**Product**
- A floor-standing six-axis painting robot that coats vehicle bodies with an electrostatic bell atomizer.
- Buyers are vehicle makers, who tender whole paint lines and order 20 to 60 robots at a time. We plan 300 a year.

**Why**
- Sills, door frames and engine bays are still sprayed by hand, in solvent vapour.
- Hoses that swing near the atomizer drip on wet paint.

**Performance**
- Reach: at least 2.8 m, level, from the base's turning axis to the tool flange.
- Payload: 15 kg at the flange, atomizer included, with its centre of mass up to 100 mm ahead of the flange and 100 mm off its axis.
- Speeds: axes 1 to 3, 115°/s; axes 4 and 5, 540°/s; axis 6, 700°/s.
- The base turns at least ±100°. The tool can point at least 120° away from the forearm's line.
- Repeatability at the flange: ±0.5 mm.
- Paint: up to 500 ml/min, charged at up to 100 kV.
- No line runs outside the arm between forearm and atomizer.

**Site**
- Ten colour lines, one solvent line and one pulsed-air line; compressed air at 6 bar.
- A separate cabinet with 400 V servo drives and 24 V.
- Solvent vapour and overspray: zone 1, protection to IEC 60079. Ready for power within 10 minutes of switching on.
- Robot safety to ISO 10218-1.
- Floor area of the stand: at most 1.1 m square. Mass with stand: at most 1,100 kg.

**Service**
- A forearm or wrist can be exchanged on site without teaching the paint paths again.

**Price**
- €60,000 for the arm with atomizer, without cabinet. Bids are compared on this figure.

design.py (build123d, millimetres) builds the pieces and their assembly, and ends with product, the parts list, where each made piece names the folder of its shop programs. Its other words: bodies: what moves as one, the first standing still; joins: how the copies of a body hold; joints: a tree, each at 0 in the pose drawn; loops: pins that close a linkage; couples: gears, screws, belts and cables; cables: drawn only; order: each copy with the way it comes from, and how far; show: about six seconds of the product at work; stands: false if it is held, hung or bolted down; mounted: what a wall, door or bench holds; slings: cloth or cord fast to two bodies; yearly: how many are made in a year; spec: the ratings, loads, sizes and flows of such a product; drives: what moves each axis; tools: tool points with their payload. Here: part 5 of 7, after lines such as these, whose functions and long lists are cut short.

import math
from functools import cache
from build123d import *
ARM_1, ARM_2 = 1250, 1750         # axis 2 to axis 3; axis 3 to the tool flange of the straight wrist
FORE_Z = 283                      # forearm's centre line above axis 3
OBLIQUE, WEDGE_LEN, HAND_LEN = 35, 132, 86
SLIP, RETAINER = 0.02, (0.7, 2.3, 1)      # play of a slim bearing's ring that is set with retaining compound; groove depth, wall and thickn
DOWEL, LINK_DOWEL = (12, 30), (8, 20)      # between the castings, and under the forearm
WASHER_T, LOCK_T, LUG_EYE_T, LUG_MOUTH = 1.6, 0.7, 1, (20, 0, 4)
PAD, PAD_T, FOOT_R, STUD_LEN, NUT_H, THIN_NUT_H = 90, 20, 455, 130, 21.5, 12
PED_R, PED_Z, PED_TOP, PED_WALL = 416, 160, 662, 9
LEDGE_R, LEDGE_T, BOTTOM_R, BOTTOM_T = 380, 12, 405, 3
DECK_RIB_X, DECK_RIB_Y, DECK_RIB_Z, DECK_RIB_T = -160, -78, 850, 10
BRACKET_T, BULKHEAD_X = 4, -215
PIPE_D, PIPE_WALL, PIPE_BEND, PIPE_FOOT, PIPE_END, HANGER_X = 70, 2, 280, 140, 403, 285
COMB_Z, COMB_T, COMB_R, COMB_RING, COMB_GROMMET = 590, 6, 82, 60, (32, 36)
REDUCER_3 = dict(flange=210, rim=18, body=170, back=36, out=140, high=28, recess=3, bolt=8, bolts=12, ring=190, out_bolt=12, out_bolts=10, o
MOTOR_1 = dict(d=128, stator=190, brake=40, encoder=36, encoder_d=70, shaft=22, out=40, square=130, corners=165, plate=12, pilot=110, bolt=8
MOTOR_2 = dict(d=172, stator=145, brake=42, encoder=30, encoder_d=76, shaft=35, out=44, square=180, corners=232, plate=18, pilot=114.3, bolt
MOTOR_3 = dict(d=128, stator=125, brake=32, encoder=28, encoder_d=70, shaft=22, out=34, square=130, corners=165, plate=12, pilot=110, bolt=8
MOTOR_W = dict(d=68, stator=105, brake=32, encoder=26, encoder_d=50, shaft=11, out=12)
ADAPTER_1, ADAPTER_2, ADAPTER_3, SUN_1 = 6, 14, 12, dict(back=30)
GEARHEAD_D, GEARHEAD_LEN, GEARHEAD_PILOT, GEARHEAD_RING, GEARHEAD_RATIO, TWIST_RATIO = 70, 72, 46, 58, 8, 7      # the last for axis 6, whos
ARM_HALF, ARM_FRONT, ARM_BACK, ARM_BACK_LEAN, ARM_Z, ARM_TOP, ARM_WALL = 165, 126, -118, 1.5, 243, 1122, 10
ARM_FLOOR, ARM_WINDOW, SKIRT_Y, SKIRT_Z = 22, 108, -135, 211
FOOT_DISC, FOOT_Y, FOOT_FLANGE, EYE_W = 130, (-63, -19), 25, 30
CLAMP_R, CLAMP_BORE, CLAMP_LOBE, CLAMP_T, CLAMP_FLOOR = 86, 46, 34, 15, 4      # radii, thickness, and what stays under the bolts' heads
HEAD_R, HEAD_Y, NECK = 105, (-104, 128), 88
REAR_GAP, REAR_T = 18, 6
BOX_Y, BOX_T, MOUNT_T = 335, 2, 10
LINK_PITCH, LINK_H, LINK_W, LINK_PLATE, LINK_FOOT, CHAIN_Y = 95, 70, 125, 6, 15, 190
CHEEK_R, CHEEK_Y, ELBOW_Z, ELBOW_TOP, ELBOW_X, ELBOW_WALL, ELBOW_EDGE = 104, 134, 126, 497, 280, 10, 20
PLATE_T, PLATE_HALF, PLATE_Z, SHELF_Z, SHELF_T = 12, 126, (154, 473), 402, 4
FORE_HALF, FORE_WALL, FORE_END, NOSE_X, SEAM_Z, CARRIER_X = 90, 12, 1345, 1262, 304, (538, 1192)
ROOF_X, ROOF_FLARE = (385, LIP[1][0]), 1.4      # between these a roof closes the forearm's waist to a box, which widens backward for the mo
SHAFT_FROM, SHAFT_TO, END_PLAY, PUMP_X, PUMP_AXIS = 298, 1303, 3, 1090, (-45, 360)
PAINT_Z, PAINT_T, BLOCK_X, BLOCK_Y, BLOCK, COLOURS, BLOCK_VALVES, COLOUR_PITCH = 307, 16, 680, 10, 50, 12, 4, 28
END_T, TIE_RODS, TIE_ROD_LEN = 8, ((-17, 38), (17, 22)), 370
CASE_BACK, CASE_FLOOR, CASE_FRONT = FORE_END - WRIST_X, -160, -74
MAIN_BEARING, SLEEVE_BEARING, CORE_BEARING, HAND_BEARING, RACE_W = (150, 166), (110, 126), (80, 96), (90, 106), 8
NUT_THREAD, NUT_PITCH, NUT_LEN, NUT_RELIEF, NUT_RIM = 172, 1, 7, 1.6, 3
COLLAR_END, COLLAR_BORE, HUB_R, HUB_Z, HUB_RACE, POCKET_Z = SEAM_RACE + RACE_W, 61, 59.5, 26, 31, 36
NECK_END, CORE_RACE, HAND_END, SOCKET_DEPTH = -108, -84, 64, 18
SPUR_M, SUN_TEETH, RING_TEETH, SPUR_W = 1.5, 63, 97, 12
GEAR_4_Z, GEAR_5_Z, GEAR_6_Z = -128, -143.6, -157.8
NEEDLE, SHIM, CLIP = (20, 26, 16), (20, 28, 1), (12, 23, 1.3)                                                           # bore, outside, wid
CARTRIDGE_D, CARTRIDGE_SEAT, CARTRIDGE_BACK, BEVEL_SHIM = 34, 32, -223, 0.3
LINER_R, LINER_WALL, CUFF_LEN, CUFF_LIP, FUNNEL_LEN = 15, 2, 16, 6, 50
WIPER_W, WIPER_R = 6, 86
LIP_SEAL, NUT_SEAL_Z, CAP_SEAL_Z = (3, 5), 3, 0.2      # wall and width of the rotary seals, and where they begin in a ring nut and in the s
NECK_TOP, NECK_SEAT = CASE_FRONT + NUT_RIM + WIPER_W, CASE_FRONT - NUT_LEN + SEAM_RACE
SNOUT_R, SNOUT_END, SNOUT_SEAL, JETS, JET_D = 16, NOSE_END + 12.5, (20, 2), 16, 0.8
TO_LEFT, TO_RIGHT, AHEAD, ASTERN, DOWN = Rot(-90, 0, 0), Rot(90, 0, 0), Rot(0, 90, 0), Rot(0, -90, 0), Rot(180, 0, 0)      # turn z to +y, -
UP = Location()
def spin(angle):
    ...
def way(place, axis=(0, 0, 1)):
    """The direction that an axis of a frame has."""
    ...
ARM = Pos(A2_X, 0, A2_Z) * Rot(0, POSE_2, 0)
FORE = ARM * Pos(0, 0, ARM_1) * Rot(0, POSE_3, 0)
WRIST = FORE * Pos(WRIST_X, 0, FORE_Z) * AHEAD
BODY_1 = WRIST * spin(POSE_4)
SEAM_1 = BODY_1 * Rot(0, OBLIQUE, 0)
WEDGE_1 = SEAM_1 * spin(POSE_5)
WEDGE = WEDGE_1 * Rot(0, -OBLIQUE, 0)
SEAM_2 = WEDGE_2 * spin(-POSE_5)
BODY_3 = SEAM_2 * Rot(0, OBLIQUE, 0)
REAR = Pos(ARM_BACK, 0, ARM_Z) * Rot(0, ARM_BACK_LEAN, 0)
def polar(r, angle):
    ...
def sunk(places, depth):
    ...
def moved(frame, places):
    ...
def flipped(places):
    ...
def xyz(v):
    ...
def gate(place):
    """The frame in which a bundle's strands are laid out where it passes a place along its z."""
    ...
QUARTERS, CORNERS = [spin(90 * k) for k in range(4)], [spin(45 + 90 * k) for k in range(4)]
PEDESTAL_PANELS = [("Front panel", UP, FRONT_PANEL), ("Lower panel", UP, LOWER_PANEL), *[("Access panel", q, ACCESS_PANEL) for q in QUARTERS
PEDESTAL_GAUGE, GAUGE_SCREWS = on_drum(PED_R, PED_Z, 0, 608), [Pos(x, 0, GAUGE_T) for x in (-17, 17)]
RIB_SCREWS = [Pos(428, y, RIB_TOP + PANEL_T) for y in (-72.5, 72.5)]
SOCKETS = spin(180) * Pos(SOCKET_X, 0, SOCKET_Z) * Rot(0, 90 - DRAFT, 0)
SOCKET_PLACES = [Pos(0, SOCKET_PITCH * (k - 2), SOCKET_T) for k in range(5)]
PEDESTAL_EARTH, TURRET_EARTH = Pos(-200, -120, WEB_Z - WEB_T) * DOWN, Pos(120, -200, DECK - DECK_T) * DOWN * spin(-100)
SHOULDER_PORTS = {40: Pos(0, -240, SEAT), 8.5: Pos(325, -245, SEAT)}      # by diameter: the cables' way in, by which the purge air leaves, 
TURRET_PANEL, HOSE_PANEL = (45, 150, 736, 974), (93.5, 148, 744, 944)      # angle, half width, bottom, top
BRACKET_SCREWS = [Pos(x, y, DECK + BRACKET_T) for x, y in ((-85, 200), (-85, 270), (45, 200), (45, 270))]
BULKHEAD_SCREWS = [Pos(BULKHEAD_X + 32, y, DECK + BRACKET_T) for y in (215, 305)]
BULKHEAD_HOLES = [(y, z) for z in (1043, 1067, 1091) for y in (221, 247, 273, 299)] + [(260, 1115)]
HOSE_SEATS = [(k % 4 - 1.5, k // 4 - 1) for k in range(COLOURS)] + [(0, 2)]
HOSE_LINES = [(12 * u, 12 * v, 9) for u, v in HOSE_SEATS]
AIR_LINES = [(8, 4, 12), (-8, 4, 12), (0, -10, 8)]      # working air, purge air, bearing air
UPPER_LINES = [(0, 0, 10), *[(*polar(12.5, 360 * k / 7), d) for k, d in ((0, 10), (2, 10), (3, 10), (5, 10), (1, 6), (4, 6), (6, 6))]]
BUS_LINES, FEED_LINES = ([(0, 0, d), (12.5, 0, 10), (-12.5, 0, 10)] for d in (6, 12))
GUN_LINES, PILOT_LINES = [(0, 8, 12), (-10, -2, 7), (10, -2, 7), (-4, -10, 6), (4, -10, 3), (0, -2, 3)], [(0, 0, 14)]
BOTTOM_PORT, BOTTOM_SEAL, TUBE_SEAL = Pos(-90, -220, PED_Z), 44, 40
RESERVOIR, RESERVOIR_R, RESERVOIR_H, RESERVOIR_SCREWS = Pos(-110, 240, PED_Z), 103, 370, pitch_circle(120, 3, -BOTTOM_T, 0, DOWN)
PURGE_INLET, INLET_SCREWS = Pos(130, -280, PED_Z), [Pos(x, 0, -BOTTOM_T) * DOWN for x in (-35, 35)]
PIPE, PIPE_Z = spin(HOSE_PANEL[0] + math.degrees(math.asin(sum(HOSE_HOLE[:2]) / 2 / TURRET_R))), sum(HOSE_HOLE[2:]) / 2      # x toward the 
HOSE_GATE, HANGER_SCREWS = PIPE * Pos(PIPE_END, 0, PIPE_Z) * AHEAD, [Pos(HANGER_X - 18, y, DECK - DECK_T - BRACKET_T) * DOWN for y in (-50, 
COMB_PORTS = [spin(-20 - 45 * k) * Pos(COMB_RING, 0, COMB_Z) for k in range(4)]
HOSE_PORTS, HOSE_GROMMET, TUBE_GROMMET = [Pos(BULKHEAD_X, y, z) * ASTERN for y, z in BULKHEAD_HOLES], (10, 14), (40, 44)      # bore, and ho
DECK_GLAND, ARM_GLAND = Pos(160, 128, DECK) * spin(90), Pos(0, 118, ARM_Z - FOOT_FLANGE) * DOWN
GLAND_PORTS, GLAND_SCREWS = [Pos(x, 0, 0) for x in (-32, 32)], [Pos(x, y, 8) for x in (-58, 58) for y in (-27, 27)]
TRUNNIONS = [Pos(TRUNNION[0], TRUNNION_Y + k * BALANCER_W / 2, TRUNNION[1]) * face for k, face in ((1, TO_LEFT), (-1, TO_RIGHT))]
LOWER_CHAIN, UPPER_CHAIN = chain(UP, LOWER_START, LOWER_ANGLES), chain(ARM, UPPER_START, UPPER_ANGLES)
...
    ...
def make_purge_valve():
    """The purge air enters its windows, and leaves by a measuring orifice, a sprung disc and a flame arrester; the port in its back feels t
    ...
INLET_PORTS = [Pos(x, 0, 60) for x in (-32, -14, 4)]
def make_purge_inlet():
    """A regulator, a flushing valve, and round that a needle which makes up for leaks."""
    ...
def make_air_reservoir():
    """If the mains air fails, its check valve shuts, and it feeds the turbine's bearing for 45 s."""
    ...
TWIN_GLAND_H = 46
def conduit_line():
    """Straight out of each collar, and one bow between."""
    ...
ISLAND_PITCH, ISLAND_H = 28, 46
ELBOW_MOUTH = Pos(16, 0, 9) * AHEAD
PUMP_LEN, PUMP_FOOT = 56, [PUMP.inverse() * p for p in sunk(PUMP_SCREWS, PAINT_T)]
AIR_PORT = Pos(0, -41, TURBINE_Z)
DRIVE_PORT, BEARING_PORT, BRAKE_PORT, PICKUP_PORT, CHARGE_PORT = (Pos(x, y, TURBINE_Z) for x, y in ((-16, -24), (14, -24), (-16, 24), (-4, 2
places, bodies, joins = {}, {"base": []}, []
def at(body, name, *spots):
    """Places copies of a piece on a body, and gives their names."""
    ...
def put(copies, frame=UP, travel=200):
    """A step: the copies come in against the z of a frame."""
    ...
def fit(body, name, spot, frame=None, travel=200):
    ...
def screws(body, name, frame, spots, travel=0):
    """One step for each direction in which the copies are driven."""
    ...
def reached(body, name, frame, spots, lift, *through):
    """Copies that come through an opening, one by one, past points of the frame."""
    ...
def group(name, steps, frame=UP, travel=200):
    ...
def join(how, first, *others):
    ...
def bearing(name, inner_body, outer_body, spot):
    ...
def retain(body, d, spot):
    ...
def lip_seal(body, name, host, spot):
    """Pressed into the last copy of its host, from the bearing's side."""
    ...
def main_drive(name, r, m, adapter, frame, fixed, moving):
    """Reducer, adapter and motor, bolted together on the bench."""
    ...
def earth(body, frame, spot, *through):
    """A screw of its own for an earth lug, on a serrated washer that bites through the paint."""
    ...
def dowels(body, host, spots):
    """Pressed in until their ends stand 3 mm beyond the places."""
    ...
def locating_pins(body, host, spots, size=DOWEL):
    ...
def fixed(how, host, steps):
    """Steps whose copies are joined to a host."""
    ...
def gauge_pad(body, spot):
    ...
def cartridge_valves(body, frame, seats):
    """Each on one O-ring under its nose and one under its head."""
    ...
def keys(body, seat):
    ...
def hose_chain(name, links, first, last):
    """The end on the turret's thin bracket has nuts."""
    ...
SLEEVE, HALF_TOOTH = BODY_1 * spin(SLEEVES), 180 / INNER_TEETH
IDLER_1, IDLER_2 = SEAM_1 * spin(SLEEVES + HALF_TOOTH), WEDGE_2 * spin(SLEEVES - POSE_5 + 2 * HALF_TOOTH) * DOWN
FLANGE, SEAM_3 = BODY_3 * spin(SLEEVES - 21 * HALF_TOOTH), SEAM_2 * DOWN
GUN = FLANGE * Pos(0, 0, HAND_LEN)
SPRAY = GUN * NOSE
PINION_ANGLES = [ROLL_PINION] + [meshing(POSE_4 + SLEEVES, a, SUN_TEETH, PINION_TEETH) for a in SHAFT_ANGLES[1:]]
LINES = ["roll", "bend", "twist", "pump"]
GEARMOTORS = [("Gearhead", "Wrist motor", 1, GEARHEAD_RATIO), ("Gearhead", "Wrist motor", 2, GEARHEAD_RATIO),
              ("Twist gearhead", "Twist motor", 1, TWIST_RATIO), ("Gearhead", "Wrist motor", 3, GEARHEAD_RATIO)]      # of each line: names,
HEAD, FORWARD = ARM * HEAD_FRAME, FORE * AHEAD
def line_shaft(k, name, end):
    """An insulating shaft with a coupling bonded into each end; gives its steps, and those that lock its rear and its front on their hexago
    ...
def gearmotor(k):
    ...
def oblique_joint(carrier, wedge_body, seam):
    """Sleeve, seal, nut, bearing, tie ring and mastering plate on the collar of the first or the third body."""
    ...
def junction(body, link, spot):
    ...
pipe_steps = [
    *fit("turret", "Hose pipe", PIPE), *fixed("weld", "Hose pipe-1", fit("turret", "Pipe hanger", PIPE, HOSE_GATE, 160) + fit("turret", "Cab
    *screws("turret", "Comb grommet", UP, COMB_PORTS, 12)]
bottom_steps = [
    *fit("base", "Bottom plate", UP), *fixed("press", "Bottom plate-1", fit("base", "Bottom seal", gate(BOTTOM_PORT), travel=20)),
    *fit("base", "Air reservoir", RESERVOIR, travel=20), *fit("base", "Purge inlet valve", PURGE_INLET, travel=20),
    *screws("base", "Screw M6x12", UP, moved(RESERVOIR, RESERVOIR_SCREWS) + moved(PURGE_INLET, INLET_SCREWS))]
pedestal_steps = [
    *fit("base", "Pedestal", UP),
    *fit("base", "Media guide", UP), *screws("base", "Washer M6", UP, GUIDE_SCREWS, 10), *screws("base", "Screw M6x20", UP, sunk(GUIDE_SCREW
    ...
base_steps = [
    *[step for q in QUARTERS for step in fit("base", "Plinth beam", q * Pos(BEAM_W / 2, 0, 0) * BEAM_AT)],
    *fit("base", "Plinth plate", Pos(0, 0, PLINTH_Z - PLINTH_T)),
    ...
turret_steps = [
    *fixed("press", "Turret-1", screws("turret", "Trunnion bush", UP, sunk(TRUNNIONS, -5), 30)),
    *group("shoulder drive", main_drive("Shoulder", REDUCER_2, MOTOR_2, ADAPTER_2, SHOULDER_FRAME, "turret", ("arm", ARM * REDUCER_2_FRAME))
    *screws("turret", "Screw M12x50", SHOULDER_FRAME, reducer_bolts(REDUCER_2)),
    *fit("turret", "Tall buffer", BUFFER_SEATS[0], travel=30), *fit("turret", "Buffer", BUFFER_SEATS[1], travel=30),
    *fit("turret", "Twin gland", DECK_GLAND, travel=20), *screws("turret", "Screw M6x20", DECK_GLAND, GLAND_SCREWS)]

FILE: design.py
arm_steps = [
    *group("arm foot", [*fit("arm", "Arm foot", ARM), *fit("arm", "Twin gland", ARM * ARM_GLAND, travel=20), *screws("arm", "Screw M6x20", ARM * ARM_GLAND, GLAND_SCREWS)], TO_LEFT, 60),
    *fit("arm", "Clamp ring", ARM, TO_LEFT, 20), *fit("arm", "Crank bush", ARM * CRANK_PIN, travel=45), *screws("arm", "Screw M12x60", ARM, sunk(FOOT_BOLTS, -CLAMP_FLOOR)),
    *group("balancer", [*put(at("balancer", "Balancer", BALANCER) + at("balancer rod", "Balancer rod", BALANCER)),
                        *fixed("press", "Balancer rod-1", fit("balancer rod", "Crank bearing", Pos(CRANK_AT) * TO_LEFT * Pos(0, 0, -EYE_W / 2), travel=40))], BALANCER * DOWN, 500),
    *screws("balancer", "Trunnion pin", UP, TRUNNIONS, 75),
    *fit("arm", "Crank pin", ARM * CRANK_PIN, travel=95),
    *locating_pins("arm", "Arm foot-1", moved(ARM, FOOT_DOWELS)), *fit("arm", "Arm body", ARM), *reached("arm", "Screw M12x45", ARM, FLOOR_BOLTS, 150, (400, None, None)),
    *reached("arm", "Screw M12x45", ARM, FLANGE_BOLTS, 47, (None, 400, None)),
    *group("elbow drive", main_drive("Elbow", REDUCER_3, MOTOR_3, ADAPTER_3, HEAD, "arm", ("forearm", FORE * Pos(0, 0, -ARM_1) * HEAD_FRAME)), HEAD, 300),
    *screws("arm", "Screw M8x30", HEAD, reducer_bolts(REDUCER_3)),
    *put(bearing("Elbow bearing", "forearm", "arm", ARM * Pos(0, HEAD_Y[1] - 15, ARM_1) * TO_LEFT), TO_LEFT, 40),
    *junction("arm", ARM, JUNCTION_1), *earth("arm", ARM, ARM_EARTH, (400, None, None)),
    *group("valve carrier", [*fit("arm", "Valve carrier", ARM), *screws("arm", "Tube grommet", ARM, CARRIER_PORTS, 12), *fit("arm", "Cascade", ARM * CASCADE), *screws("arm", "Screw M6x16", ARM * CASCADE, CASCADE_SCREWS),
                             *put(at("arm", "Bearing air regulator", ARM * AIR_VALVES[0]) + at("arm", "Proportional valve", *moved(ARM, AIR_VALVES[1:])), ARM * AHEAD),
                             *screws("arm", "Screw M6x16", ARM, [p * s for p in AIR_VALVES for s in PROPORTIONAL_SCREWS])], ARM * AHEAD),
    *screws("arm", "Screw M6x16", ARM, CARRIER_SCREWS),
    *fixed("press", "Arm body-1", [step for name, port in zip(("Bus seal", "Feed seal", "Bus seal", *["Tube seal"] * 3), WALL_PORTS) for step in fit("arm", name, gate(ARM * port), travel=20)]),
    *screws("arm", "Spacer M8x18", ARM, REAR_POSTS), *fit("arm", "Rear plate", ARM, ARM * REAR * ASTERN, 40), *screws("arm", "Screw M8x16", ARM, sunk(REAR_POSTS, -REAR_GAP - REAR_T)),
    *screws("arm", "Valve island", ARM, ISLANDS, 40), *screws("arm", "Screw M6x16", ARM, [p * s for p in ISLANDS for s in ISLAND_SCREWS]),
    *fit("arm", "Chain mount", ARM, TO_LEFT, 40), *screws("arm", "Screw M8x20", ARM, MOUNT_SCREWS)]

motor_steps = [
    *fit("forearm", "Motor plate", FORE), *[step for k in range(4) for step in put(gearmotor(k), FORE * ASTERN, 60)],
    *screws("forearm", "Screw M5x20", FORE, [g * p for g in GEARHEADS for p in GEARHEAD_SCREWS]),
    *group("valve shelf", [*fit("forearm", "Valve shelf", FORE), *screws("forearm", "Valve bank", FORE, BANKS, 60), *screws("forearm", "Screw M4x12", FORE, [b * p for b in BANKS for p in BANK_SCREWS]),
                           *screws("forearm", "Spacer M3x8", FORE * BOARD_AT, BOARD_HOLES), *fit("forearm", "Valve board", FORE * BOARD_AT * Pos(0, 0, BOARD_LIFT), travel=30),
                           *screws("forearm", "Screw M3x6", FORE * BOARD_AT, sunk(BOARD_HOLES, -BOARD_LIFT - BOARD_T))], FORE, 80),
    *screws("forearm", "Screw M6x12", FORE, SHELF_SCREWS),
    *fit("forearm", "Purge switch", FORE * PURGE_PORT, travel=20), *fit("forearm", "Purge valve", FORE * PURGE_OUTLET, travel=20), *fit("forearm", "Flow switch", FORE * PURGE_OUTLET * FLOW_PORT, travel=20),
    *fixed("press", "Motor plate-1", [step for name, port in zip(("Gun line seal", "Pilot seal"), PLATE_PORTS) for step in fit("forearm", name, gate(FORE * port), travel=20)])]

SHAFT_STEPS = [line_shaft(k, "Wrist shaft", SHAFT_TO) for k in range(3)] + [line_shaft(3, "Pump shaft", PUMP_SHAFT_TO)]
STACK_LEN = len(BLOCKS) * BLOCK_LEN + 2 * END_T

ROD_ENDS = moved(BLOCK_ENDS[0], ROD_HOLES + flipped(sunk(ROD_HOLES, STACK_LEN)))
changer_steps = [
    *fit("forearm", "Block end", FORE * BLOCK_ENDS[0]),
    *[step for outlet, name, spot in zip([BLOCK_ENDS[0] * END_PORT, *[b * BLOCK_OUTLET for b in BLOCKS]], ["Colour block"] * len(BLOCKS) + ["Block end"], BLOCKS + BLOCK_ENDS[1:]) for step in
      fit("forearm", "Block seal", FORE * outlet * Pos(0, 0, -0.75), travel=10) + fit("forearm", name, FORE * spot, FORWARD, 10)],
    *screws("forearm", "Tie rod", FORE, sunk(ROD_ENDS[:2], (STACK_LEN - TIE_ROD_LEN) / 2), TIE_ROD_LEN), *screws("forearm", "Nut M6", FORE, ROD_ENDS, 12),
    *screws("forearm", "Sealing washer", FORE * BLOCK_ENDS[0], [BLOCK_INLET], 10), *screws("forearm", "Screw M6x8", FORE * BLOCK_ENDS[0], sunk([BLOCK_INLET], -WASHER_T)),
    *fit("forearm", "Block seal", FORE * BLOCK_ENDS[1] * END_PORT * Pos(0, 0, -0.75), travel=10),
    *screws("forearm", "Hose fitting", FORE, [BLOCK_ENDS[1] * END_PORT], 12), *screws("forearm", "Elbow fitting", FORE, [valve * SIDE_ELBOW for valve in VALVE_PLACES], 12),
    *cartridge_valves("forearm", FORE, VALVE_PLACES)]

PAINT_SCREWS = BLOCK_SCREWS + PUMP_SCREWS
paint_steps = [
    *fit("forearm", "Paint carrier", FORE), *group("colour changer", changer_steps, FORE, 30), *fit("forearm", "Damping resistor", FORE * RESISTOR, travel=30),
    *put(at("forearm", "Gear pump", FORE * PUMP) + at("pump shaft", "Pump gear", FORE * PUMP), FORE, 30), *fit("forearm", "Pressure sensor", FORE * PUMP * PUMP_SENSOR, travel=20),
    *screws("forearm", "Washer M6", FORE, PAINT_SCREWS, 10), *screws("forearm", "Screw M6x25", FORE, sunk(PAINT_SCREWS, -WASHER_T)),
    *screws("forearm", "Insulating screw M6x25", FORE * RESISTOR, RESISTOR_SCREWS)]

forearm_steps = [
    *group("elbow", [*fit("forearm", "Elbow housing", FORE), *junction("forearm", FORE, JUNCTION_2), *earth("forearm", FORE, ELBOW_EARTH, (None, 0, None), (None, None, 700))], ARM, 300),
    *fit("forearm", "Drive flange", FORE * CHEEKS[0], travel=60), *fit("forearm", "Elbow journal", FORE * CHEEKS[1], travel=80),
    *screws("forearm", "Screw M12x40", FORE * CHEEKS[0], DRIVE_BOLTS), *screws("forearm", "Screw M8x20", FORE, [c * p for c in CHEEKS for p in CHEEK_SCREWS]),
    *screws("forearm", "Cheek cap", FORE, CHEEKS, 20), *screws("forearm", "Button screw M4x8", FORE, [c * p for c in CHEEKS for p in RIM_SCREWS]),
    *group("wrist motors", motor_steps, FORWARD, 300), *screws("forearm", "Screw M8x25", FORE, PLATE_SCREWS),
    *locating_pins("forearm", "Elbow housing-1", moved(FORE, FORE_DOWELS), LINK_DOWEL)]

sleeve_steps = [
    *fit("bend sleeve", "Bend sleeve", SLEEVE), *fit("bend sleeve", "Bend shim", BODY_1 * Pos(0, 0, NECK_END + RACE_W), BODY_1 * DOWN, 20),
    *put(bearing("Sleeve bearing", "bend sleeve", "first body", BODY_1 * Pos(0, 0, NECK_END)), BODY_1 * DOWN, 20),
    *put(bearing("Core bearing", "twist sleeve", "bend sleeve", BODY_1 * Pos(0, 0, CORE_RACE)), BODY_1, 100), *retain("bend sleeve", CORE_BEARING[1], BODY_1 * Pos(0, 0, CORE_RACE + RACE_W)),
    *group("twist sleeve", [*fit("twist sleeve", "Twist sleeve", SLEEVE), *fit("twist sleeve", "Twist shim", BODY_1 * Pos(0, 0, CORE_RACE + RACE_W), BODY_1 * DOWN, 100)], BODY_1),
    *retain("twist sleeve", CORE_BEARING[0], BODY_1 * Pos(0, 0, CORE_RACE - RETAINER[2]))]
ROLL_NUT = WRIST * Pos(0, 0, CASE_FRONT - NUT_LEN)
first_steps = [
    *fit("first body", "First body", BODY_1), *fit("first body", "Wiper ring", BODY_1 * Pos(0, 0, NECK_TOP - WIPER_W), BODY_1 * DOWN, 60), *group("sleeves", sleeve_steps, BODY_1 * DOWN, 120),
    *fit("first body", "Sleeve retainer", BODY_1, BODY_1 * DOWN, 70), *screws("first body", "Button screw M4x10", BODY_1, RETAINER_SCREWS),
    *fixed("press", "First body-1", fit("first body", "Seal sleeve", BODY_1 * Pos(0, 0, NECK_SEAT) * DOWN, travel=100)),
    *group("roll nut", fit("forearm", "Ring nut", ROLL_NUT) + lip_seal("forearm", "Seam seal", "Ring nut", ROLL_NUT * Pos(0, 0, NUT_SEAL_Z)), BODY_1 * DOWN, 100),
    *put(bearing("Main bearing", "first body", "forearm", ROLL_NUT * Pos(0, 0, -RACE_W)), BODY_1 * DOWN, 90),
    *fit("first body", "Ring gear", BODY_1, BODY_1 * DOWN, 80), *screws("first body", "Countersunk screw M4x10", BODY_1, RING_SCREWS),
    *group("bend gear", [*fit("bend gear", "Bend gear", SLEEVE), *keys("bend gear", BEND_KEY)], BODY_1 * DOWN, 80),
    *fit("twist gear", "Thrust washer", SLEEVE * Pos(0, 0, GEAR_6_Z + SPUR_W + 0.1), BODY_1 * DOWN, 30),
    *keys("twist sleeve", TWIST_KEY), *fit("twist gear", "Twist gear", SLEEVE, BODY_1 * DOWN, 30), *fit("twist gear", "Thrust washer", SLEEVE * Pos(0, 0, GEAR_6_Z - 2.1), BODY_1 * DOWN, 20),
    *oblique_joint("first body", "wedge", SEAM_1)]


def idler(body, spot):
    return group(body, [*fit(body, "Idler", spot), *fit(body, "Idler shim", spot * Pos(0, 0, HUB_RACE - BEVEL_SHIM), travel=40), *put(bearing("Hand bearing", body, "wedge", spot * Pos(0, 0, HUB_RACE)), spot, 40),
                        *retain(body, HAND_BEARING[0], spot * Pos(0, 0, HUB_RACE + RACE_W))], spot * DOWN, 80)


wedge_steps = [
    *fit("wedge", "Wedge", WEDGE),
    *fixed("glue", "Wedge-1", [{"put": at("wedge", "Mitre guard", WEDGE), "path": [xyz(way(WEDGE) * -19), xyz(way(WEDGE_1) * -140)]}]),
    *idler("first idler", IDLER_1), *idler("second idler", IDLER_2), *retain("wedge", HAND_BEARING[1], WEDGE * WEDGE_SIDES[1] * Pos(0, 0, HUB_RACE - RETAINER[2])),
    *dowels("wedge", "Wedge-1", [WEDGE_1 * p * DOWN for p in sunk(HUB_DOWELS, -0.8)]), *fit("wedge", "Wedge bevel", WEDGE_1, WEDGE_1 * DOWN, 50),
    *screws("wedge", "Grease plug", WEDGE, sunk(grease_ports(), 0.5), 12)]

third_steps = [
    *fit("third body", "Third body", BODY_3),
    *group("flange sleeve", [*fit("flange", "Flange sleeve", FLANGE), *fit("flange", "Idler shim", BODY_3 * Pos(0, 0, HAND_END - RACE_W - BEVEL_SHIM), travel=20),
                             *put(bearing("Hand bearing", "flange", "third body", BODY_3 * Pos(0, 0, HAND_END - RACE_W)), BODY_3, 20)], BODY_3, 70),
    *group("seal cap", fit("third body", "Seal cap", BODY_3) + lip_seal("third body", "Flange seal", "Seal cap", BODY_3 * Pos(0, 0, HAND_END + CAP_SEAL_Z)), BODY_3, 20),
    *screws("third body", "Countersunk screw M4x12", BODY_3, CAP_SCREWS),
    *group("tool flange", [*fit("flange", "Tool flange", FLANGE), *dowels("flange", "Tool flange-1", [GUN * GUN_DOWEL]), *fit("flange", "Union nut", FLANGE, FLANGE * DOWN, 50)], BODY_3, 40), *screws("flange", "Screw M3x25", FLANGE, TOOL_SCREWS),
    *oblique_joint("third body", "wedge", SEAM_3)]

PINION_SPOTS = [WRIST * Pos(p.position) * spin(a) for p, a in zip(PINION_FRAMES, PINION_ANGLES)]
LINER_ENDS = [WRIST * Pos(0, 0, CASE_BACK + GUIDE_T), GUN * Pos(0, 0, -3) * DOWN]
wrist_steps = [
    *fit("forearm", "Wrist housing", WRIST),
    *[step for k, (line, spot) in enumerate(zip(LINES, PINION_SPOTS)) for step in (
        *fixed("press", "Wrist housing-1", fit("forearm", "Pinion cartridge", spot, WRIST * DOWN, 40)),
        *fixed("press", f"Pinion cartridge-{k + 1}", fit("forearm", "Needle bearing", spot * Pos(0, 0, CARTRIDGE_BACK + 0.5), WRIST * DOWN, 40) +
               fit("forearm", "Needle bearing", spot * Pos(0, 0, CASE_FLOOR - 0.5 - NEEDLE[2]), travel=120)),
        *fit(line + " shaft", "Shim", spot * Pos(0, 0, CASE_FLOOR), travel=100), *fit(line + " shaft", line.title() + " pinion", spot, travel=170),
        *fit(line + " shaft", "Shim", spot * Pos(0, 0, CARTRIDGE_BACK - SHIM[2]), WRIST * DOWN, 50), *fit(line + " shaft", "E-clip", spot * Pos(0, 0, JOURNAL[0] - CLIP[2]), spot * ASTERN, 20))],
    *group("first body", first_steps, WRIST, 110), *group("wedge", wedge_steps, SEAM_1, 70), *group("third body", third_steps, SEAM_2, 70),
    *fixed("press", "Wrist housing-1", fit("forearm", "Liner funnel", LINER_ENDS[0], WRIST * DOWN, 150) + fit("forearm", "Guide plate", WRIST, WRIST * DOWN, 90)),
    *fixed("press", "Tool flange-1", fit("flange", "Liner bush", LINER_ENDS[1], GUN, 40)),
    *fit("forearm", "Wrist band", WRIST, WRIST * DOWN, 130), *screws("forearm", "Button screw M4x8", WRIST, BAND_SCREWS),
    *[step for line, (shaft, _, lock) in zip(LINES, SHAFT_STEPS[:3]) for step in group(line + " shaft", shaft, WRIST * DOWN, 40) + lock]]

atomizer_steps = [
    *fit("flange", "Atomizer elbow", GUN),
    *group("nose", [*fit("flange", "Nose", SPRAY), *put(at("flange", "Turbine", SPRAY) + at("bell", "Turbine rotor", SPRAY), SPRAY * DOWN, 260),
                    *group("needle block", [*fit("flange", "Needle block", SPRAY), *fixed("braze", "Needle block-1", fit("flange", "Paint tube", SPRAY, travel=20)),
                                            *cartridge_valves("flange", SPRAY, [v * spin(90) for v in GUN_VALVES]), *screws("flange", "Elbow fitting", SPRAY, GUN_ELBOWS, 12)], SPRAY * DOWN, 250),
                    *screws("flange", "Screw M4x50", SPRAY, GUN_SCREWS),
                    *fit("flange", "Snout seal", SPRAY * Pos(0, 0, SNOUT_END + 0.75), travel=20), *fit("flange", "Air ring", SPRAY, travel=40), *fit("bell", "Bell cup", SPRAY, travel=40)], SPRAY, 120),
    *fit("flange", "Nose nut", SPRAY, travel=280)]

cover_steps = [
    {"put": at("arm", "Conduit", ARM), "in_place": "threaded"},
    *fit("turret", "Chain bracket", UP, travel=20), *fit("turret", "Hose bulkhead", UP, travel=20), *screws("turret", "Screw M8x16", UP, BRACKET_SCREWS + BULKHEAD_SCREWS),
    *screws("turret", "Hose grommet", UP, HOSE_PORTS, 10), *screws("arm", "Tube grommet", ARM, REAR_PORTS, 12),
    *fit("forearm", "Chain pad", FORE, TO_LEFT, 30), *screws("forearm", "Screw M8x20", FORE, PAD_SCREWS), *fit("forearm", "Chain tray", FORE, TO_LEFT, 30), *screws("forearm", "Screw M8x12", FORE, TRAY_SCREWS),
    *hose_chain("lower", LOWER_CHAIN, "turret", "arm"), *hose_chain("upper", UPPER_CHAIN, "arm", "forearm"),
    *screws("arm", "Spacer M8x158", ARM, BOX_POSTS, 20), *fit("arm", "Box cover", ARM, TO_LEFT), *screws("arm", "Button screw M8x12", ARM, sunk(BOX_POSTS, ARM_HALF + MOUNT_T - BOX_Y)),
    *fit("arm", "Arm hatch", ARM, TO_LEFT, 10), *screws("arm", "Button screw M5x10", ARM, HATCH_SCREWS),
    *fit("arm", "Arm cover", ARM, ARM * AHEAD, 110), *screws("arm", "Screw M5x16", ARM, COVER_SCREWS),
    *fit("forearm", "Elbow lid", FORE, travel=20), *screws("forearm", "Button screw M5x10", FORE, LID_SCREWS),
    *fit("forearm", "Hood", FORE, travel=320), *screws("forearm", "Hood knob", FORE, KNOBS, 30),
    *fit("turret", "Shroud panel", UP, TO_RIGHT, 40), *fit("turret", "Skirt panel", UP, spin(-125) * AHEAD, 40),
    *fit("turret", "Turret panel", UP, spin(TURRET_PANEL[0]) * AHEAD, 40), *fit("turret", "Hose panel", UP, spin(HOSE_PANEL[0]) * AHEAD, 40), *fit("turret", "Panel seal", UP, spin(HOSE_PANEL[0]) * AHEAD, 20),
    *screws("turret", "Button screw M5x10", UP, shroud_screws() + skirt_screws() + left_panel_screws(*TURRET_PANEL) + left_panel_screws(*HOSE_PANEL)),
    *[step for name, q, panel in PEDESTAL_PANELS for step in fit("base", name, q, q * AHEAD, 40) + screws("base", "Button screw M5x10", q, panel_screws(*panel))],
    *gauge_pad("base", PEDESTAL_GAUGE), *[step for spot in ELBOW_GAUGES for step in gauge_pad("forearm", FORE * spot)],
    *[step for c in CORNERS for step in fit("base", "Rib cover", c, c * Rot(0, 45, 0), 40)], *[step for c in CORNERS for step in reached("base", "Button screw M5x10", c, RIB_SCREWS, 12, (700, None, None))]]

trough_steps = [
    *fit("forearm", "Forearm", FORE), *fixed("glue", "Forearm-1", fit("forearm", "Nose flange", WRIST, travel=100)),
    *fixed("glue", "Forearm-1", reached("forearm", "Root insert", FORE, flipped(sunk(FORE_BOLTS, BULKHEAD_T)), FORE_WALL + 1, (None, 0, None), (None, None, 700))),
    *group("wrist", wrist_steps, WRIST, 1100), *reached("forearm", "Screw M8x25", FORE, moved(IN_FORE, WRIST_BOLTS), 130, (None, 0, FORE_Z), (None, None, 700)),
    {"group": "paint gear", "steps": paint_steps}, {"put": ["@paint gear"], "path": [xyz(way(FORWARD) * (ROOF_X[1] - CARRIER_X[0] + 3)), xyz(way(FORE) * 200)]},
    *screws("forearm", "Insulating countersunk screw M6x25", FORE, LIP_SCREWS),
    *group("pump shaft", SHAFT_STEPS[3][0], FORE * ASTERN, 820), *SHAFT_STEPS[3][2]]

# The forearm comes complete; the rear sockets of its four shafts are led onto the gearheads in its open root, each shaft turned by hand, and locked there.
order = [*base_steps, *turret_steps, *arm_steps, *forearm_steps, *group("forearm", trough_steps, FORWARD, 100),
         *screws("forearm", "Screw M8x30", FORE, FORE_BOLTS, 440), *screws("forearm", "Set screw M16x10", FORE, sunk(driver_ports(), 1.5), 14), *[step for _, lock, _ in SHAFT_STEPS for step in lock],
         *group("atomizer", atomizer_steps, GUN, 30), *cover_steps]

join("weld", "Plinth plate-1", *[f"{name}-{k}" for name in ("Plinth beam", "Foot pad") for k in (1, 2, 3, 4)])
join("press", "First body-1", "Main bearing inner ring-1", "Main bearing inner ring-2", "Ring gear-1")
join("press", "Third body-1", "Main bearing inner ring-3")
join("press", "Bend sleeve-1", "Sleeve bearing inner ring-1")
join("press", "Wedge-1", "Wedge bevel-1")
# The core and idler bearings keep their own clearance: they slide on, between a shoulder and a retaining ring, and retaining compound fills the play.
join("glue", "Bend sleeve-1", "Core bearing outer ring-1")
join("glue", "Twist sleeve-1", "Core bearing inner ring-1")
join("glue", "Wedge-1", "Hand bearing outer ring-1", "Hand bearing outer ring-2")
for k in (1, 2):
    join("glue", f"Idler-{k}", f"Hand bearing inner ring-{k}")
join("press", "Arm body-1", "Elbow bearing outer ring-1")
join("press", "Crank bush-1", "Clamp ring-1", "Arm foot-1")


def placed(name, piece):
    return [spot * piece for spot in places[name]]


# ================================================================ cables and hoses
# Supply, all from the cabinet, through the five connectors at the back of the pedestal:
#   X1  400 V from two servo drives: slew motor (8 A, 24 A peak) and shoulder motor (15 A, 29 A peak), each 4 x 2.5 mm2 with earth
#   X2  400 V from five servo drives: elbow motor (5.5 A, 16 A peak, 4 x 1.5 mm2); three wrist motors and the pump motor (2.6 A, 6.5 A peak, 4 x 0.75 mm2)
#       every motor cable has a pair for its brake, 24 V and 1 A at most, from that drive's brake output
#   X3  8 V, 0.2 A each, from the drives' encoder inputs: seven cables, which carry the motors' temperature sensors too
#   X4  24 V, fused at 6 A: valve islands (0.7 A), proportional valves and bearing air switch (0.5 A) with their field bus, cascade (2.5 A),
#       and the valve board with the pilot valves (0.7 A, its own 1.1 A fuse) with its four slow 5 V serial lines
#   X5  intrinsically safe (Ex ia), from the purge controller's barriers, in light blue cables of their own: purge switch and flow switch (NAMUR, 8.2 V 3 mA each), purge inlet valve (12 V 20 mA)
# Each drive has its breaker and overcurrent trip in the cabinet. The main motors turn 3000 rpm at most, the wrist motors 6000.
# A 6 mm2 earth wire runs from X1 to a screw of its own on pedestal, turret, arm and elbow; beyond the elbow the arm is insulated for the high voltage.
# Only X5 is live in an unpurged robot. The purge controller opens the inlet valve and counts 6 minutes while the flow switch proves 500 l/min at the outlet (six changes of 500 l);
# a break in the flow starts the count again. Only then does its contactor connect X1 to X4, on all poles; it drops them as soon as the purge switch feels less than 50 Pa.
# Stop buttons, booth doors and the purge controller open the cabinet's two-channel stop circuit, which cuts the drives, drops the brakes and discharges the cascade.
# Two light guides, which X4 carries too, bring the bell's speed and the pump's outlet pressure to the cabinet; it stops the pump at 12 bar, and gives turbine air only while the bearing air stands.
# The screen of the cascade's cable ends at the motor plate, and is earthed there; the bare polyethylene core runs on for 390 mm, the last 150 in the damping resistor's well.
# One lead from the resistor bonds colour changer, pump and turbine, and with it the wrist and its shafts; the screws of lips and resistor are plastic, so that no metal floats beside them.
cables = []
POWER, SIGNAL, CONTROL, AIR, BLACK_TUBE = "#e0701a plastic", "#2f8a4a plastic", "#6b3f8f plastic", "#1f3f8f plastic", "black rubber"
EARTH, SAFE = "#9db82a plastic", "#6fb7e8 plastic"
PAINT_HOSES = ("#b9c4c6 plastic", "#7fa6b4 plastic", "#3d4548 plastic")


def route(body, frame, *rows):
    """Gates that a bundle passes, each a point and a heading in a frame."""
    return [(body, Plane(gate(frame * Location(Plane(row[:3], z_dir=row[3:]))))) for row in rows]


def axial(body, frame, *heights, sense=1):
    return route(body, frame, *[(0, 0, z, 0, 0, sense) for z in heights])


def lane(gates, u=0, v=0):
    return [[body, xyz(plane.from_local_coords((u, v, 0))), xyz(plane.z_dir)] for body, plane in gates]


def cable(d, finish, *lanes):
    cables.append({"d": d, "finish": finish, "through": [point for points in lanes for point in points]})


def seat(k, pitch):
    """The place of the k-th strand in a round bundle."""
    return (0, 0) if k == 0 else polar(pitch, 60 * k) if k < 7 else polar(pitch * math.sqrt(3), 60 * k + 30)


def plug(body, motor, copy, m, socket):
    return lane(axial(body, places[motor + " stator"][copy] * socket(m), -3.5, sense=-1))


def connector(k):
    return axial("base", SOCKETS * SOCKET_PLACES[k], -4.5, -60, sense=-1)


def riser(k):
    """Round the hose pipe's foot and up through the cable comb, with a long free length that twists with axis 1."""
    detour = route("base", UP, (-110, -110 + 30 * k, 205, 1, -0.2, 0)) if k < 2 else []
    return detour + route("base", COMB_PORTS[k], (40, 0, -250, -0.1, 0, 1)) + axial("turret", COMB_PORTS[k], -30, 20)


def into_arm(k):
    deck, foot = DECK_GLAND * GLAND_PORTS[k], ARM * ARM_GLAND * GLAND_PORTS[1 - k]
    return axial("turret", deck, -30, TWIN_GLAND_H) + axial("arm", foot, TWIN_GLAND_H, -FOOT_FLANGE - ARM_FLOOR - 20, sense=-1)


def ribbed_way():
    line, lower, upper = conduit_line(), ARM * JUNCTION_1, FORE * JUNCTION_2
    bend = [route("arm" if s < 0.5 else "forearm", ARM, (*(line @ s), *(line % s)))[0] for s in (0.1, 0.24, 0.4, 0.6, 0.76, 0.9)]
    return [*axial("arm", lower, -25, 0), *axial("arm", lower * JUNCTION_MOUTH, -20), *bend, *axial("forearm", upper * JUNCTION_MOUTH, -20, sense=-1), *axial("forearm", upper, 0, -ELBOW_WALL, sense=-1)]


OVER_ELBOW, TO_SHOULDER = ribbed_way(), axial("turret", SHOULDER_PORTS[40], -45, 30)
ROUND_PIPE = route("turret", UP, (55, -50, 790, 0.6, 0.5, 1))
TRUNKS = [connector(1) + riser(1) + into_arm(0), connector(2) + riser(0) + into_arm(1)]

for k, (socket, finish) in enumerate(((power_socket, POWER), (signal_socket, SIGNAL))):
    thick, x = ((13, 11, 8), (6, 6, 6))[k], ELBOW_X - GEARHEAD_LEN + socket(MOTOR_W).position.Z
    cable(thick[0], finish, lane(connector(2 * k), 6, 0), lane(route("base", UP, (0, 85 - 20 * k, 260, 1, 0, 0))), plug("base", "Slew motor", 0, MOTOR_1, socket))
    cable(thick[0], finish, lane(connector(2 * k), -6, 0), lane(riser(3), -7 + 14 * k, 0), lane(TO_SHOULDER, -7 + 14 * k, 0), plug("turret", "Shoulder motor", 0, MOTOR_2, socket))
    cable(thick[1], finish, lane(TRUNKS[k]), plug("arm", "Elbow motor", 0, MOTOR_3, socket))
    inside = [((x + 20, -128, 290, 0, 0, -1), (x, -90, 188, 0, 1, -0.2)), ((x + 10, -85, 320, 0, 1, -0.3), (x, -10, 318, 0, 1, 0)), ((x + 20, -132, 310, 0, 0, -1),), ()]
    for n, rows in enumerate(inside):
        cable(thick[2], finish, lane(TRUNKS[k], *seat(n + 1, 9 - 2 * k)), lane(OVER_ELBOW, *seat(4 * k + n, 9)), lane(route("forearm", FORE, *rows)), plug("forearm", GEARMOTORS[n][1], GEARMOTORS[n][2] - 1, MOTOR_W, socket))

CONTROLS, SAFE_WAY = connector(3) + riser(0), riser(0) + into_arm(1)
cable(4, SAFE, lane(connector(4), *seat(1, 3)), lane(SAFE_WAY, *polar(13.5, 20)), lane(OVER_ELBOW, *polar(19, 293)), lane(route("forearm", FORE, (175, -130, 290, 0, 0, -1)) + axial("forearm", FORE * PURGE_PORT, 60, sense=-1)))
cable(4, SAFE, lane(connector(4), *seat(3, 3)), lane(SAFE_WAY, *polar(13.5, 40)), lane(OVER_ELBOW, *polar(19, 307)),
      lane(route("forearm", FORE, (165, -135, 290, 0, 0, -1), (150, -70, 158, -0.2, 1, 0), (110, 40, 170, 0, 1, 0.5)) + axial("forearm", FORE * PURGE_OUTLET * FLOW_PORT, 60, sense=-1)))
cable(4, SAFE, lane(connector(4), *seat(5, 3)), lane(route("base", PURGE_INLET, (-130, 10, 150, 1, -0.2, 0), (30, 0, 105, 0, 0, -1))))
cable(6, CONTROL, lane(CONTROLS + into_arm(1), *seat(7, 7)), lane(OVER_ELBOW, *seat(8, 9)),
      lane(route("forearm", FORE, (180, -125, 420, 0, 0, 1), (184, -70, 467, 0, 1, 0), (184, 20, 467, 0, 1, 0)) + axial("forearm", FORE * BOARD_AT * Pos(BUS_PLUG), 20, sense=-1)))
cable(6, CONTROL, lane(CONTROLS + into_arm(1), *seat(8, 7)), lane(route("arm", ARM, (120, -55, 314, 1, 0, 0), (150, -55, 360, 0, 0, 1), (140, -55, 405, 0, 0, 1))))
cable(6, CONTROL, lane(CONTROLS + into_arm(1), *seat(9, 7)), lane(route("arm", ARM, (120, 50, 314, 1, 0, 0), (152, 50, 382, 0, 0, 1))))
for a, b in zip(AIR_VALVES, AIR_VALVES[1:]):
    cable(6, CONTROL, lane(route("arm", ARM * a, (-38, 0, 20, -1, 0, 0)) + route("arm", ARM * b, (38, 0, 20, -1, 0, 0))))
for k, island in enumerate(ISLANDS):
    cable(6, CONTROL, lane(CONTROLS + into_arm(1), *seat(10 + k, 7)), lane(axial("arm", ARM * WALL_PORTS[2 * k], -20, 25)), lane(route("arm", ARM * island, (-111.5, 0, 30, 1, 0, 0))))
for k, (bank, header) in enumerate(zip(BANKS, BANK_PLUGS)):
    cable(5, CONTROL, lane(route("forearm", FORE * BOARD_AT * Pos(header), (0, 0, 20, 0, 0, 1), (0, -24, 54, 0, -1, 0)) + route("forearm", FORE * bank, (-25.5 + 17 * k, 0, 38, 0, 0, -1))))
for k in (0, 1):
    cable(50, "#8c8d88 plastic", lane(into_arm(k)[1:3]))


def eye(body, spot, sense):
    """Where an earth wire leaves its lug (1) or enters it (-1)."""
    return lane(route(body, spot * Pos(0, 0, LOCK_T), (*LUG_MOUTH, sense, 0, 0.3 * sense)))


cable(5, EARTH, lane(connector(0), 0, 9), eye("base", PEDESTAL_EARTH, -1))
cable(5, EARTH, eye("base", PEDESTAL_EARTH, 1), lane(route("base", UP, (-170, -95, 340, 0, 0.1, -1))), lane(riser(3), 3, 10),
      lane(route("turret", UP, (70, DECK_RIB_Y - 32, DECK_RIB_Z - 10, 0.4, -0.2, 1))), eye("turret", TURRET_EARTH, -1))
cable(5, EARTH, eye("turret", TURRET_EARTH, 1), lane(route("turret", UP, (125, DECK_RIB_Y - 50, 900, 0, 0.1, -1), (135, DECK_RIB_Y + 10, DECK_RIB_Z - 25, 0.1, 1, 0))), lane(into_arm(0), *polar(16, 90)),
      lane(route("arm", ARM, (-10, 128, 318, -1, 0, 0), (-38, 118, 296, 0, -0.5, -1))), eye("arm", ARM * ARM_EARTH, -1))
cable(5, EARTH, eye("arm", ARM * ARM_EARTH, 1), lane(route("arm", ARM, (20, 85, 330, 0, 0, 1))), lane(OVER_ELBOW, 18, 0), eye("forearm", FORE * ELBOW_EARTH, -1))

# Air at 6 bar rises from the floor to the valve islands, and from them goes on to the air valves and the pilot banks.
# Pedestal, turret, arm 1 and elbow are one closed room: a wall seal grips every strand that leaves it, no paint or solvent enters it, and its panels and lids are bedded on silicone-free sealant.
# Three tubes take the purge air to the room's dead ends: the pedestal's floor, the shoulder motor and the arm's head. From there it passes the conduits, crosses the elbow,
# and leaves by the valve in the motor plate, from where it airs the paint gear under the hood. Both switches sit at that far end of the way.
BOTTOM_WAY, AIR_RISER = axial("base", BOTTOM_PORT, 15 - PED_Z, 10), riser(2) + ROUND_PIPE
cable(12, AIR, lane(BOTTOM_WAY, *AIR_LINES[0][:2]), lane(AIR_RISER, 6, 0), lane(into_arm(0), *polar(12.5, 330)),
      lane(axial("arm", ARM * WALL_PORTS[1], -20, 32)), lane(route("arm", ARM * ISLANDS[0], (-111.5, 24, 30, 1, 0, 0))))
cable(12, AIR, lane(route("arm", ARM * ISLANDS[0], (111.5, 0, 30, 1, 0, 0), (160, 50, 30, 0, 1, 0)) + route("arm", ARM * ISLANDS[1], (111.5, 0, 30, -1, 0, 0))))
cable(12, AIR, lane(BOTTOM_WAY, *AIR_LINES[1][:2]), lane(route("base", PURGE_INLET, (-160, 30, 70, 1, -0.4, 0), (-48, 0, 35, 1, 0, 0))))
PURGE_TUBES = [lane(axial("base", PURGE_INLET * port, 0)) for port in INLET_PORTS]
cable(8, AIR, PURGE_TUBES[0], lane(route("base", UP, (10, -170, 285, -1, 1, 0))), lane(riser(3), 3, -10), lane(axial("turret", SHOULDER_PORTS[8.5], -40, 130)))
cable(8, AIR, PURGE_TUBES[1], lane(route("base", UP, (40, -185, 275, -1, 1, 0.3))), lane(AIR_RISER, -6, -5), lane(into_arm(0), *polar(15.5, 275)), lane(route("arm", ARM, (60, 125, 700, 0, 0, 1), (50, 85, 1160, 0, 0, 1))))
cable(8, AIR, PURGE_TUBES[2], lane(route("base", UP, (134, -225, 275, 0, 1, 0), (250, -150, 250, 1, 0.2, -0.3))))
cable(7, AIR, lane(route("arm", ARM, (ARM_FRONT, -35, 890, -1, 0, 0))), lane(OVER_ELBOW, *seat(12, 9)),
      lane(route("forearm", FORE, (222, -130, 398, 0.2, 0, 1)) + route("forearm", FORE * BANKS[0], (59.5, -22, 25, 0, 1, 0))))
cable(7, AIR, lane(route("forearm", FORE * BANKS[0], (59.5, 22, 25, 0, 1, 0)) + route("forearm", FORE * BANKS[1], (59.5, -22, 25, 0, 1, 0))))

# Ten colours, solvent and pulsed air rise through the hose pipe, in which they twist, loop to the bulkhead and ride the chains to the colour block; the return hose goes back beside them.
PIPE_WAY = [PIPE * pipe_bend(angle) * HOSE_GATE.inverse() * gate(HOSE_GATE) for angle in (90, 45, 0)]
HOSE_RISER = [("base", Plane(Pos(0, 0, z - PIPE_Z + PIPE_BEND) * PIPE_WAY[0])) for z in (15, PIPE_FOOT)] + [("turret", Plane(spot)) for spot in PIPE_WAY] + axial("turret", HOSE_GATE, 15)
HOSE_LOOP = route("turret", UP, (-260, 480, 865, -1, -0.1, 0), (-430, 340, 960, -0.1, -0.55, 1))
CHAIN_BODIES = [b for name, first, last, links in (("lower", "turret", "arm", LOWER_CHAIN), ("upper", "arm", "forearm", UPPER_CHAIN)) for b in (first, *[f"{name} link {k}" for k in range(2, len(links))], last)]
CHAIN_WAY = route("turret", UP, (-95, 255, 1036, 1, 0, -0.1)) + [route(b, link, (LINK_PITCH / 2, 65, 0, 1, 0, 0))[0] for b, link in zip(CHAIN_BODIES, LOWER_CHAIN + UPPER_CHAIN)]
BULGE_WAY = route("forearm", FORE, (370, 245, 370, 1, -0.25, 0.25), (560, 80, 432, 1, -0.7, 0))


def hose(k):
    (u, v), (y, z) = HOSE_SEATS[k], BULKHEAD_HOLES[k]
    return [lane(HOSE_RISER, *HOSE_LINES[k][:2]), lane(HOSE_LOOP, 20 * u, 22 * v), lane(route("turret", UP, (BULKHEAD_X - 40, y, z, 1, 0, 0), (BULKHEAD_X + 10, y, z, 1, 0, 0))),
            lane(CHAIN_WAY, 22 * u, 11 * v), lane(BULGE_WAY, 11 * u, 11 * v)]


for k, valve in enumerate(VALVE_PLACES):
    cable(9, PAINT_HOSES[k % 3], *hose(k), lane(route("forearm", FORE, (valve.position.X - 70, 50 + 12 * (k % 2), 420 + 6 * k, 1, 0, -0.2)) + axial("forearm", FORE * valve * SIDE_ELBOW * ELBOW_MOUTH, 0, sense=-1)))

# A sixteen-core tube takes the pilot air from the banks to the colour valves, the pump's bypass, the main needle, the dump valve and the turbine's brake.
OVER_ROOF, PILOT_END = route("forearm", FORE, (366, 70, 415, 0.35, -0.2, 1)), route("forearm", FORE, (610, 10, 480, 1, 0, 0.2))
cable(PILOT_LINES[0][2], AIR, lane(route("forearm", FORE * BANKS[1], (-68, 0, 25, -1, 0, 0)) + route("forearm", FORE, (15, 25, 395, 0, 1, -0.8)) + axial("forearm", FORE * PLATE_PORTS[1], -200, 4) + OVER_ROOF + PILOT_END))
for k, valve in enumerate(VALVE_PLACES):
    cable(4, AIR, lane(PILOT_END, *seat(k, 3)), lane(axial("forearm", FORE * valve, 58, sense=-1)))
OVER_CHANGER = route("forearm", FORE, (800, -25, 510, 1, 0, 0), (1040, -25, 500, 1, 0, -0.2))
cable(4, AIR, lane(PILOT_END + OVER_CHANGER, -6, 0), lane(axial("forearm", FORE * PUMP * Pos(0, 0, 32) * PUMP_SENSOR, 0, sense=-1)))

LINER_SEATS = [(-9, -2.5), (7.5, 6.5), (-3.5, 1.5), (-4, -8), (3.5, -8.5), (9.3, -2), (0, 8), (3, 1), (-10.2, 3.2), (-7, 7.5)]
GUIDE_WAY = [("forearm", Plane(WRIST * Pos(0, 0, CASE_BACK + z))) for z in (-30, GUIDE_T)]
WRIST_WAY = [("forearm", Plane(LINER_ENDS[0] * Pos(0, 0, z))) for z in (FUNNEL_LEN, FUNNEL_LEN + CUFF_LEN)] + [("wedge", Plane(WEDGE * Pos(24, 0, WEDGE_LEN / 2)))] + \
            [("flange", Plane(LINER_ENDS[1] * Pos(0, 0, z) * DOWN)) for z in (CUFF_LEN - 4, CUFF_LIP)]
cable(2 * LINER_R, "white plastic", lane(WRIST_WAY))


def to_atomizer(k, port, beside=None):
    """The k-th strand from the guide plate to a port; to the turbine it passes beside the needle block."""
    u, v = seat(k % 7, 20)
    u += 3 if k > 6 else -3 if k < 3 else 0      # three holes take two strands each
    past = route("flange", SPRAY, beside) if beside else []
    return [lane(GUIDE_WAY, u, v), lane(WRIST_WAY, *LINER_SEATS[k]), lane(past + axial("flange", SPRAY * port, 0))]


def mouth(place, length):
    return place * Pos(0, 0, length) * DOWN


cable(6, PAINT_HOSES[0], lane(axial("forearm", FORE * BLOCK_ENDS[1] * END_PORT, FITTING_LEN) + route("forearm", FORE, (PUMP_X + 5, 22, 352, 1, 0, 0), (PUMP_X + 28, PUMP_AXIS[0] + 30, PUMP_AXIS[1], 0, -1, 0))))
cable(6, PAINT_HOSES[0], lane(route("forearm", FORE, (PUMP_X + PUMP_LEN, *PUMP_AXIS, 1, 0, 0), (1235, -15, 315, 1, 0.4, -0.8))), *to_atomizer(0, mouth(GUN_ELBOWS[0] * ELBOW_MOUTH, 0), (2, -19, -12, -1, -0.1, 0.8)))
cable(9, PAINT_HOSES[2], *hose(COLOURS), lane(route("forearm", FORE, (700, 50, 520, 1, 0, 0.1), (1040, 50, 510, 1, 0, -0.2), (1230, 20, 335, 1, -0.1, -1))), *to_atomizer(6, mouth(GUN_ELBOWS[1] * ELBOW_MOUTH, 0), (36, 18, -6, -0.45, 0.3, 1)))
for k, n, port, beside in ((7, 0, mouth(GUN_VALVES[0], 58), None), (8, 1, mouth(GUN_VALVES[1], 58), None), (9, 2, BRAKE_PORT, (10, 22, -8, -1, 0.2, 1))):
    cable(4, AIR, lane(PILOT_END + OVER_CHANGER + route("forearm", FORE, (1230, -8, 340, 1, 0, -1)), 4 * n - 2, 4), *to_atomizer(k, port, beside))

# High voltage, turbine air, shaping air, bearing air and the light guides come from arm 1.
TO_PLATE = route("forearm", FORE, (192, -90, 314, 0.3, 1, -0.2), (219, -17, 320, 0.3, 1, 0.4))
THROUGH_PLATE, UNDER_CARRIER = axial("forearm", FORE * PLATE_PORTS[0], -22, 13), route("forearm", FORE, (CARRIER_X[0] - 18, 0, 280, 1, 0, 0), (1200, 0, 280, 1, 0, 0))
HIGH_VOLTAGE, LIGHT_GUIDE = "#b3261e plastic", "#d9a520 plastic"


def behind_carrier(y):
    return route("arm", ARM, (ARM_FRONT + 5, y, CARRIER_PORT_Z, -1, 0, 0), (60, -70, 880, -0.6, -1, 0.4))


def into_forearm(k):
    return lane(TO_PLATE, *polar(6, 60 * k)) + lane(THROUGH_PLATE, *GUN_LINES[k][:2])


cable(GUN_LINES[0][2], HIGH_VOLTAGE, lane(route("arm", ARM, (176, -55, 740, 0, 0, 1)) + behind_carrier(-55)), lane(OVER_ELBOW, -19, 0), into_forearm(0))
cable(10, "white plastic", into_forearm(0)[-1:], lane(route("forearm", FORE * RESISTOR, *[(x - RESISTOR_LEN / 2, 0, WELL_Z, 1, 0, 0) for x in (0, WELL_DEPTH)])))
cable(3, EARTH, lane(route("forearm", FORE, (ELBOW_X + PLATE_T + 10, 28, 368, 0, 0, 1), (ELBOW_X + PLATE_T + 4, PLATE_HALF - 15, 455, 0, 1, 0))))
cable(5, HIGH_VOLTAGE, lane(route("forearm", FORE * RESISTOR, (RESISTOR_LEN / 2, 0, 12, 1, 0, 0)) + route("forearm", FORE * BLOCK_ENDS[1], (END_T / 2 - 30, 53, 10, 1, 0, 0), (END_T / 2, BLOCK / 2, 10, 0, -1, 0))))
cable(5, HIGH_VOLTAGE, lane(route("forearm", FORE * BLOCK_ENDS[1], (END_T, -18, 10, 1, 0, 0)) + route("forearm", FORE, (PUMP_X, PUMP_AXIS[0] + 24, PAINT_TOP + 10, 1, 0, 0))))
cable(5, HIGH_VOLTAGE, lane(route("forearm", FORE, (PUMP_X + PUMP_LEN, PUMP_AXIS[0] + 24, PAINT_TOP + 10, 1, 0, 0), (1235, 0, 312, 1, 0.2, -0.4))), *to_atomizer(1, CHARGE_PORT, (28, 26, 0, -0.7, 0.3, 1)))
for k, valve, strand, n, port in ((1, AIR_VALVES[2], 10, 3, DRIVE_PORT), (2, AIR_VALVES[1], 11, 4, AIR_PORT), (3, AIR_VALVES[0], 9, 5, BEARING_PORT)):
    rise = route("arm", ARM * valve, (0, -26, 18, 0, -1, 0), (-45, -48, 9 + 9 * k, -1, 0, 0)) + route("arm", ARM, (ARM_FRONT + 15 + 9 * k, 2, 745, 0, 0, 1))
    cable(GUN_LINES[k][2], AIR, lane(rise + behind_carrier(30 + 10 * k)), lane(OVER_ELBOW, *seat(strand, 9)), into_forearm(k), lane(UNDER_CARRIER, *GUN_LINES[k][:2]),
          *to_atomizer(n, port, (22 + port.position.X / 2, port.position.Y / 2 - 9, -2, -0.8, -0.3, 1)))
cable(GUN_LINES[4][2], LIGHT_GUIDE, lane(CONTROLS + into_arm(1), *seat(5, 7)), lane(OVER_ELBOW, *polar(18, 60)), into_forearm(4), lane(UNDER_CARRIER, *GUN_LINES[4][:2]), *to_atomizer(2, PICKUP_PORT, (18, 22, -6, -0.9, 0.2, 1)))
cable(GUN_LINES[5][2], LIGHT_GUIDE, lane(CONTROLS + into_arm(1), *seat(6, 7)), lane(OVER_ELBOW, *polar(18, 120)), into_forearm(5), lane(UNDER_CARRIER, *GUN_LINES[5][:2]),
      lane(route("forearm", FORE, (1235, -45, 380, -0.2, -0.1, 1), (1170, -45, 460, -1, 0, 0)) + axial("forearm", FORE * PUMP * PUMP_SENSOR, 36, sense=-1)))

VALVE_FEEDS = [route("arm", ARM, (20, 64 + 12 * k, 480, 0, 0, -1), (ARM_FRONT - 6, 64 + 12 * k, 316, 1, 0, 0), (160, 92 + 11 * k, 370, 0, 0, 1)) + route("arm", ARM * valve, (0, 26, 18, 0, -1, 0))
               for k, valve in enumerate(AIR_VALVES)]
for k in range(18):
    island, slot, (u, v, size) = ISLANDS[k % 2], k // 2, UPPER_LINES[2 + k // 3]
    black, y = size > 6, TUBE_PORTS[3 + k % 3][0]
    start = axial("arm", ARM * island * Pos(ISLAND_PITCH * (min(slot, 7) - 3.5), 18 * (-1) ** slot, 0), ISLAND_H + 7)
    swing = route("arm", ARM * REAR, (-175 + 9 * slot if black else -135 + 2 * slot, y + 4 * slot - 14, 480 + 16 * slot if black else 540 + 16 * slot, 0, 0, 1))
    end = VALVE_FEEDS[k] if 0 < k < len(VALVE_FEEDS) else route("arm", ARM, (ARM_FRONT, 12 * (k % 9) - 48, 760 - 30 * black, 1, 0, 0))
    cable(size, BLACK_TUBE if black else AIR, lane(start + swing), lane(axial("arm", ARM * WALL_PORTS[3 + k % 3], 30, -20, sense=-1), u, -v), lane(end))
for k in range(6):
    low, high = (ARM * WALL_PORTS[row + k % 3] for row in (0, 3))
    swing = route("arm", ARM * REAR, (-150 - 7 * k, TUBE_PORTS[k % 3][0] - 30 + 10 * k, 440, 0, 0, 1))
    cable(10, BLACK_TUBE, lane(route("arm", ARM, (ARM_FRONT, 14 * k - 35, 400, -1, 0, 0))), lane(axial("arm", low, -20, 28), *BUS_LINES[1 + k // 3][:2]), lane(swing),
          lane(axial("arm", high, 30, -20, sense=-1), *UPPER_LINES[k // 3][:2]), lane(route("arm", ARM, (ARM_FRONT, 14 * k - 35, 890, 1, 0, 0))))

# The bearing air has a line of its own from the mains, which nothing switches: through the reservoir's check valve, and from the reservoir straight to its regulator.
cable(8, AIR, lane(BOTTOM_WAY, *AIR_LINES[2][:2]), lane(route("base", UP, (-210, -60, 420, -0.1, 1, 0.2)) + route("base", RESERVOIR, (0, -RESERVOIR_R, 280, 0, 1, 0))))
cable(8, AIR, lane(route("base", RESERVOIR, (0, -RESERVOIR_R, 130, 0, -1, 0)) + route("base", UP, (-105, -70, 265, 0.6, -1, 0))), lane(AIR_RISER, -6, 5), lane(into_arm(0), *polar(15.5, 20)), lane(VALVE_FEEDS[0][1:]))


if __name__ == "__main__":
    assembly = Compound(children=[
        *placed("Plinth beam", make_plinth_beam()),  # Plinth beam
        *placed("Plinth plate", make_plinth_plate()),  # Plinth plate
        *placed("Foot pad", make_foot_pad()),  # Foot pad
        *placed("Levelling stud", make_stud(24, STUD_LEN)),  # Levelling stud
        *placed("Pedestal", make_pedestal()),  # Pedestal
        *placed("Bottom plate", make_bottom_plate()),  # Bottom plate
        *placed("Bottom seal", make_wall_seal(BOTTOM_SEAL, BOTTOM_T, AIR_LINES)),  # Bottom seal
        *placed("Media guide", make_media_guide()),  # Media guide
        *placed("Purge switch", make_purge_switch()),  # Purge switch
        *placed("Purge valve", make_purge_valve()),  # Purge valve
        *placed("Flow switch", make_purge_switch()),  # Flow switch
        *placed("Purge inlet valve", make_purge_inlet()),  # Purge inlet valve
        *placed("Air reservoir", make_air_reservoir()),  # Air reservoir
        *placed("Hose pipe", make_hose_pipe()),  # Hose pipe
        *placed("Pipe hanger", make_pipe_hanger()),  # Pipe hanger
        *placed("Cable comb", make_cable_comb()),  # Cable comb
        *placed("Comb grommet", make_grommet(*COMB_GROMMET, COMB_T)),  # Comb grommet
        *placed("Pipe bush", make_pipe_bush()),  # Pipe bush
        *placed("Lock washer", make_washer(6.4, 11, LOCK_T)),  # Lock washer
        *placed("Earth lug", make_earth_lug()),  # Earth lug
        *placed("Connector plate", make_connector_plate()),  # Connector plate
        *placed("Connector", make_connector()),  # Connector
        *placed("Slew gearbox", make_slew_gearbox()),  # Slew gearbox
        *placed("Slew gearbox shaft", make_slew_shaft()),  # Slew gearbox shaft
        *placed("Slew gearbox input", make_reducer_input(SUN_1, MOTOR_1, ADAPTER_1)),  # Slew gearbox input
        *placed("Slew motor stator", make_stator(MOTOR_1)),  # Slew motor stator
        *placed("Slew motor brake", make_brake(MOTOR_1)),  # Slew motor brake
        *placed("Slew motor encoder", make_encoder(MOTOR_1)),  # Slew motor encoder
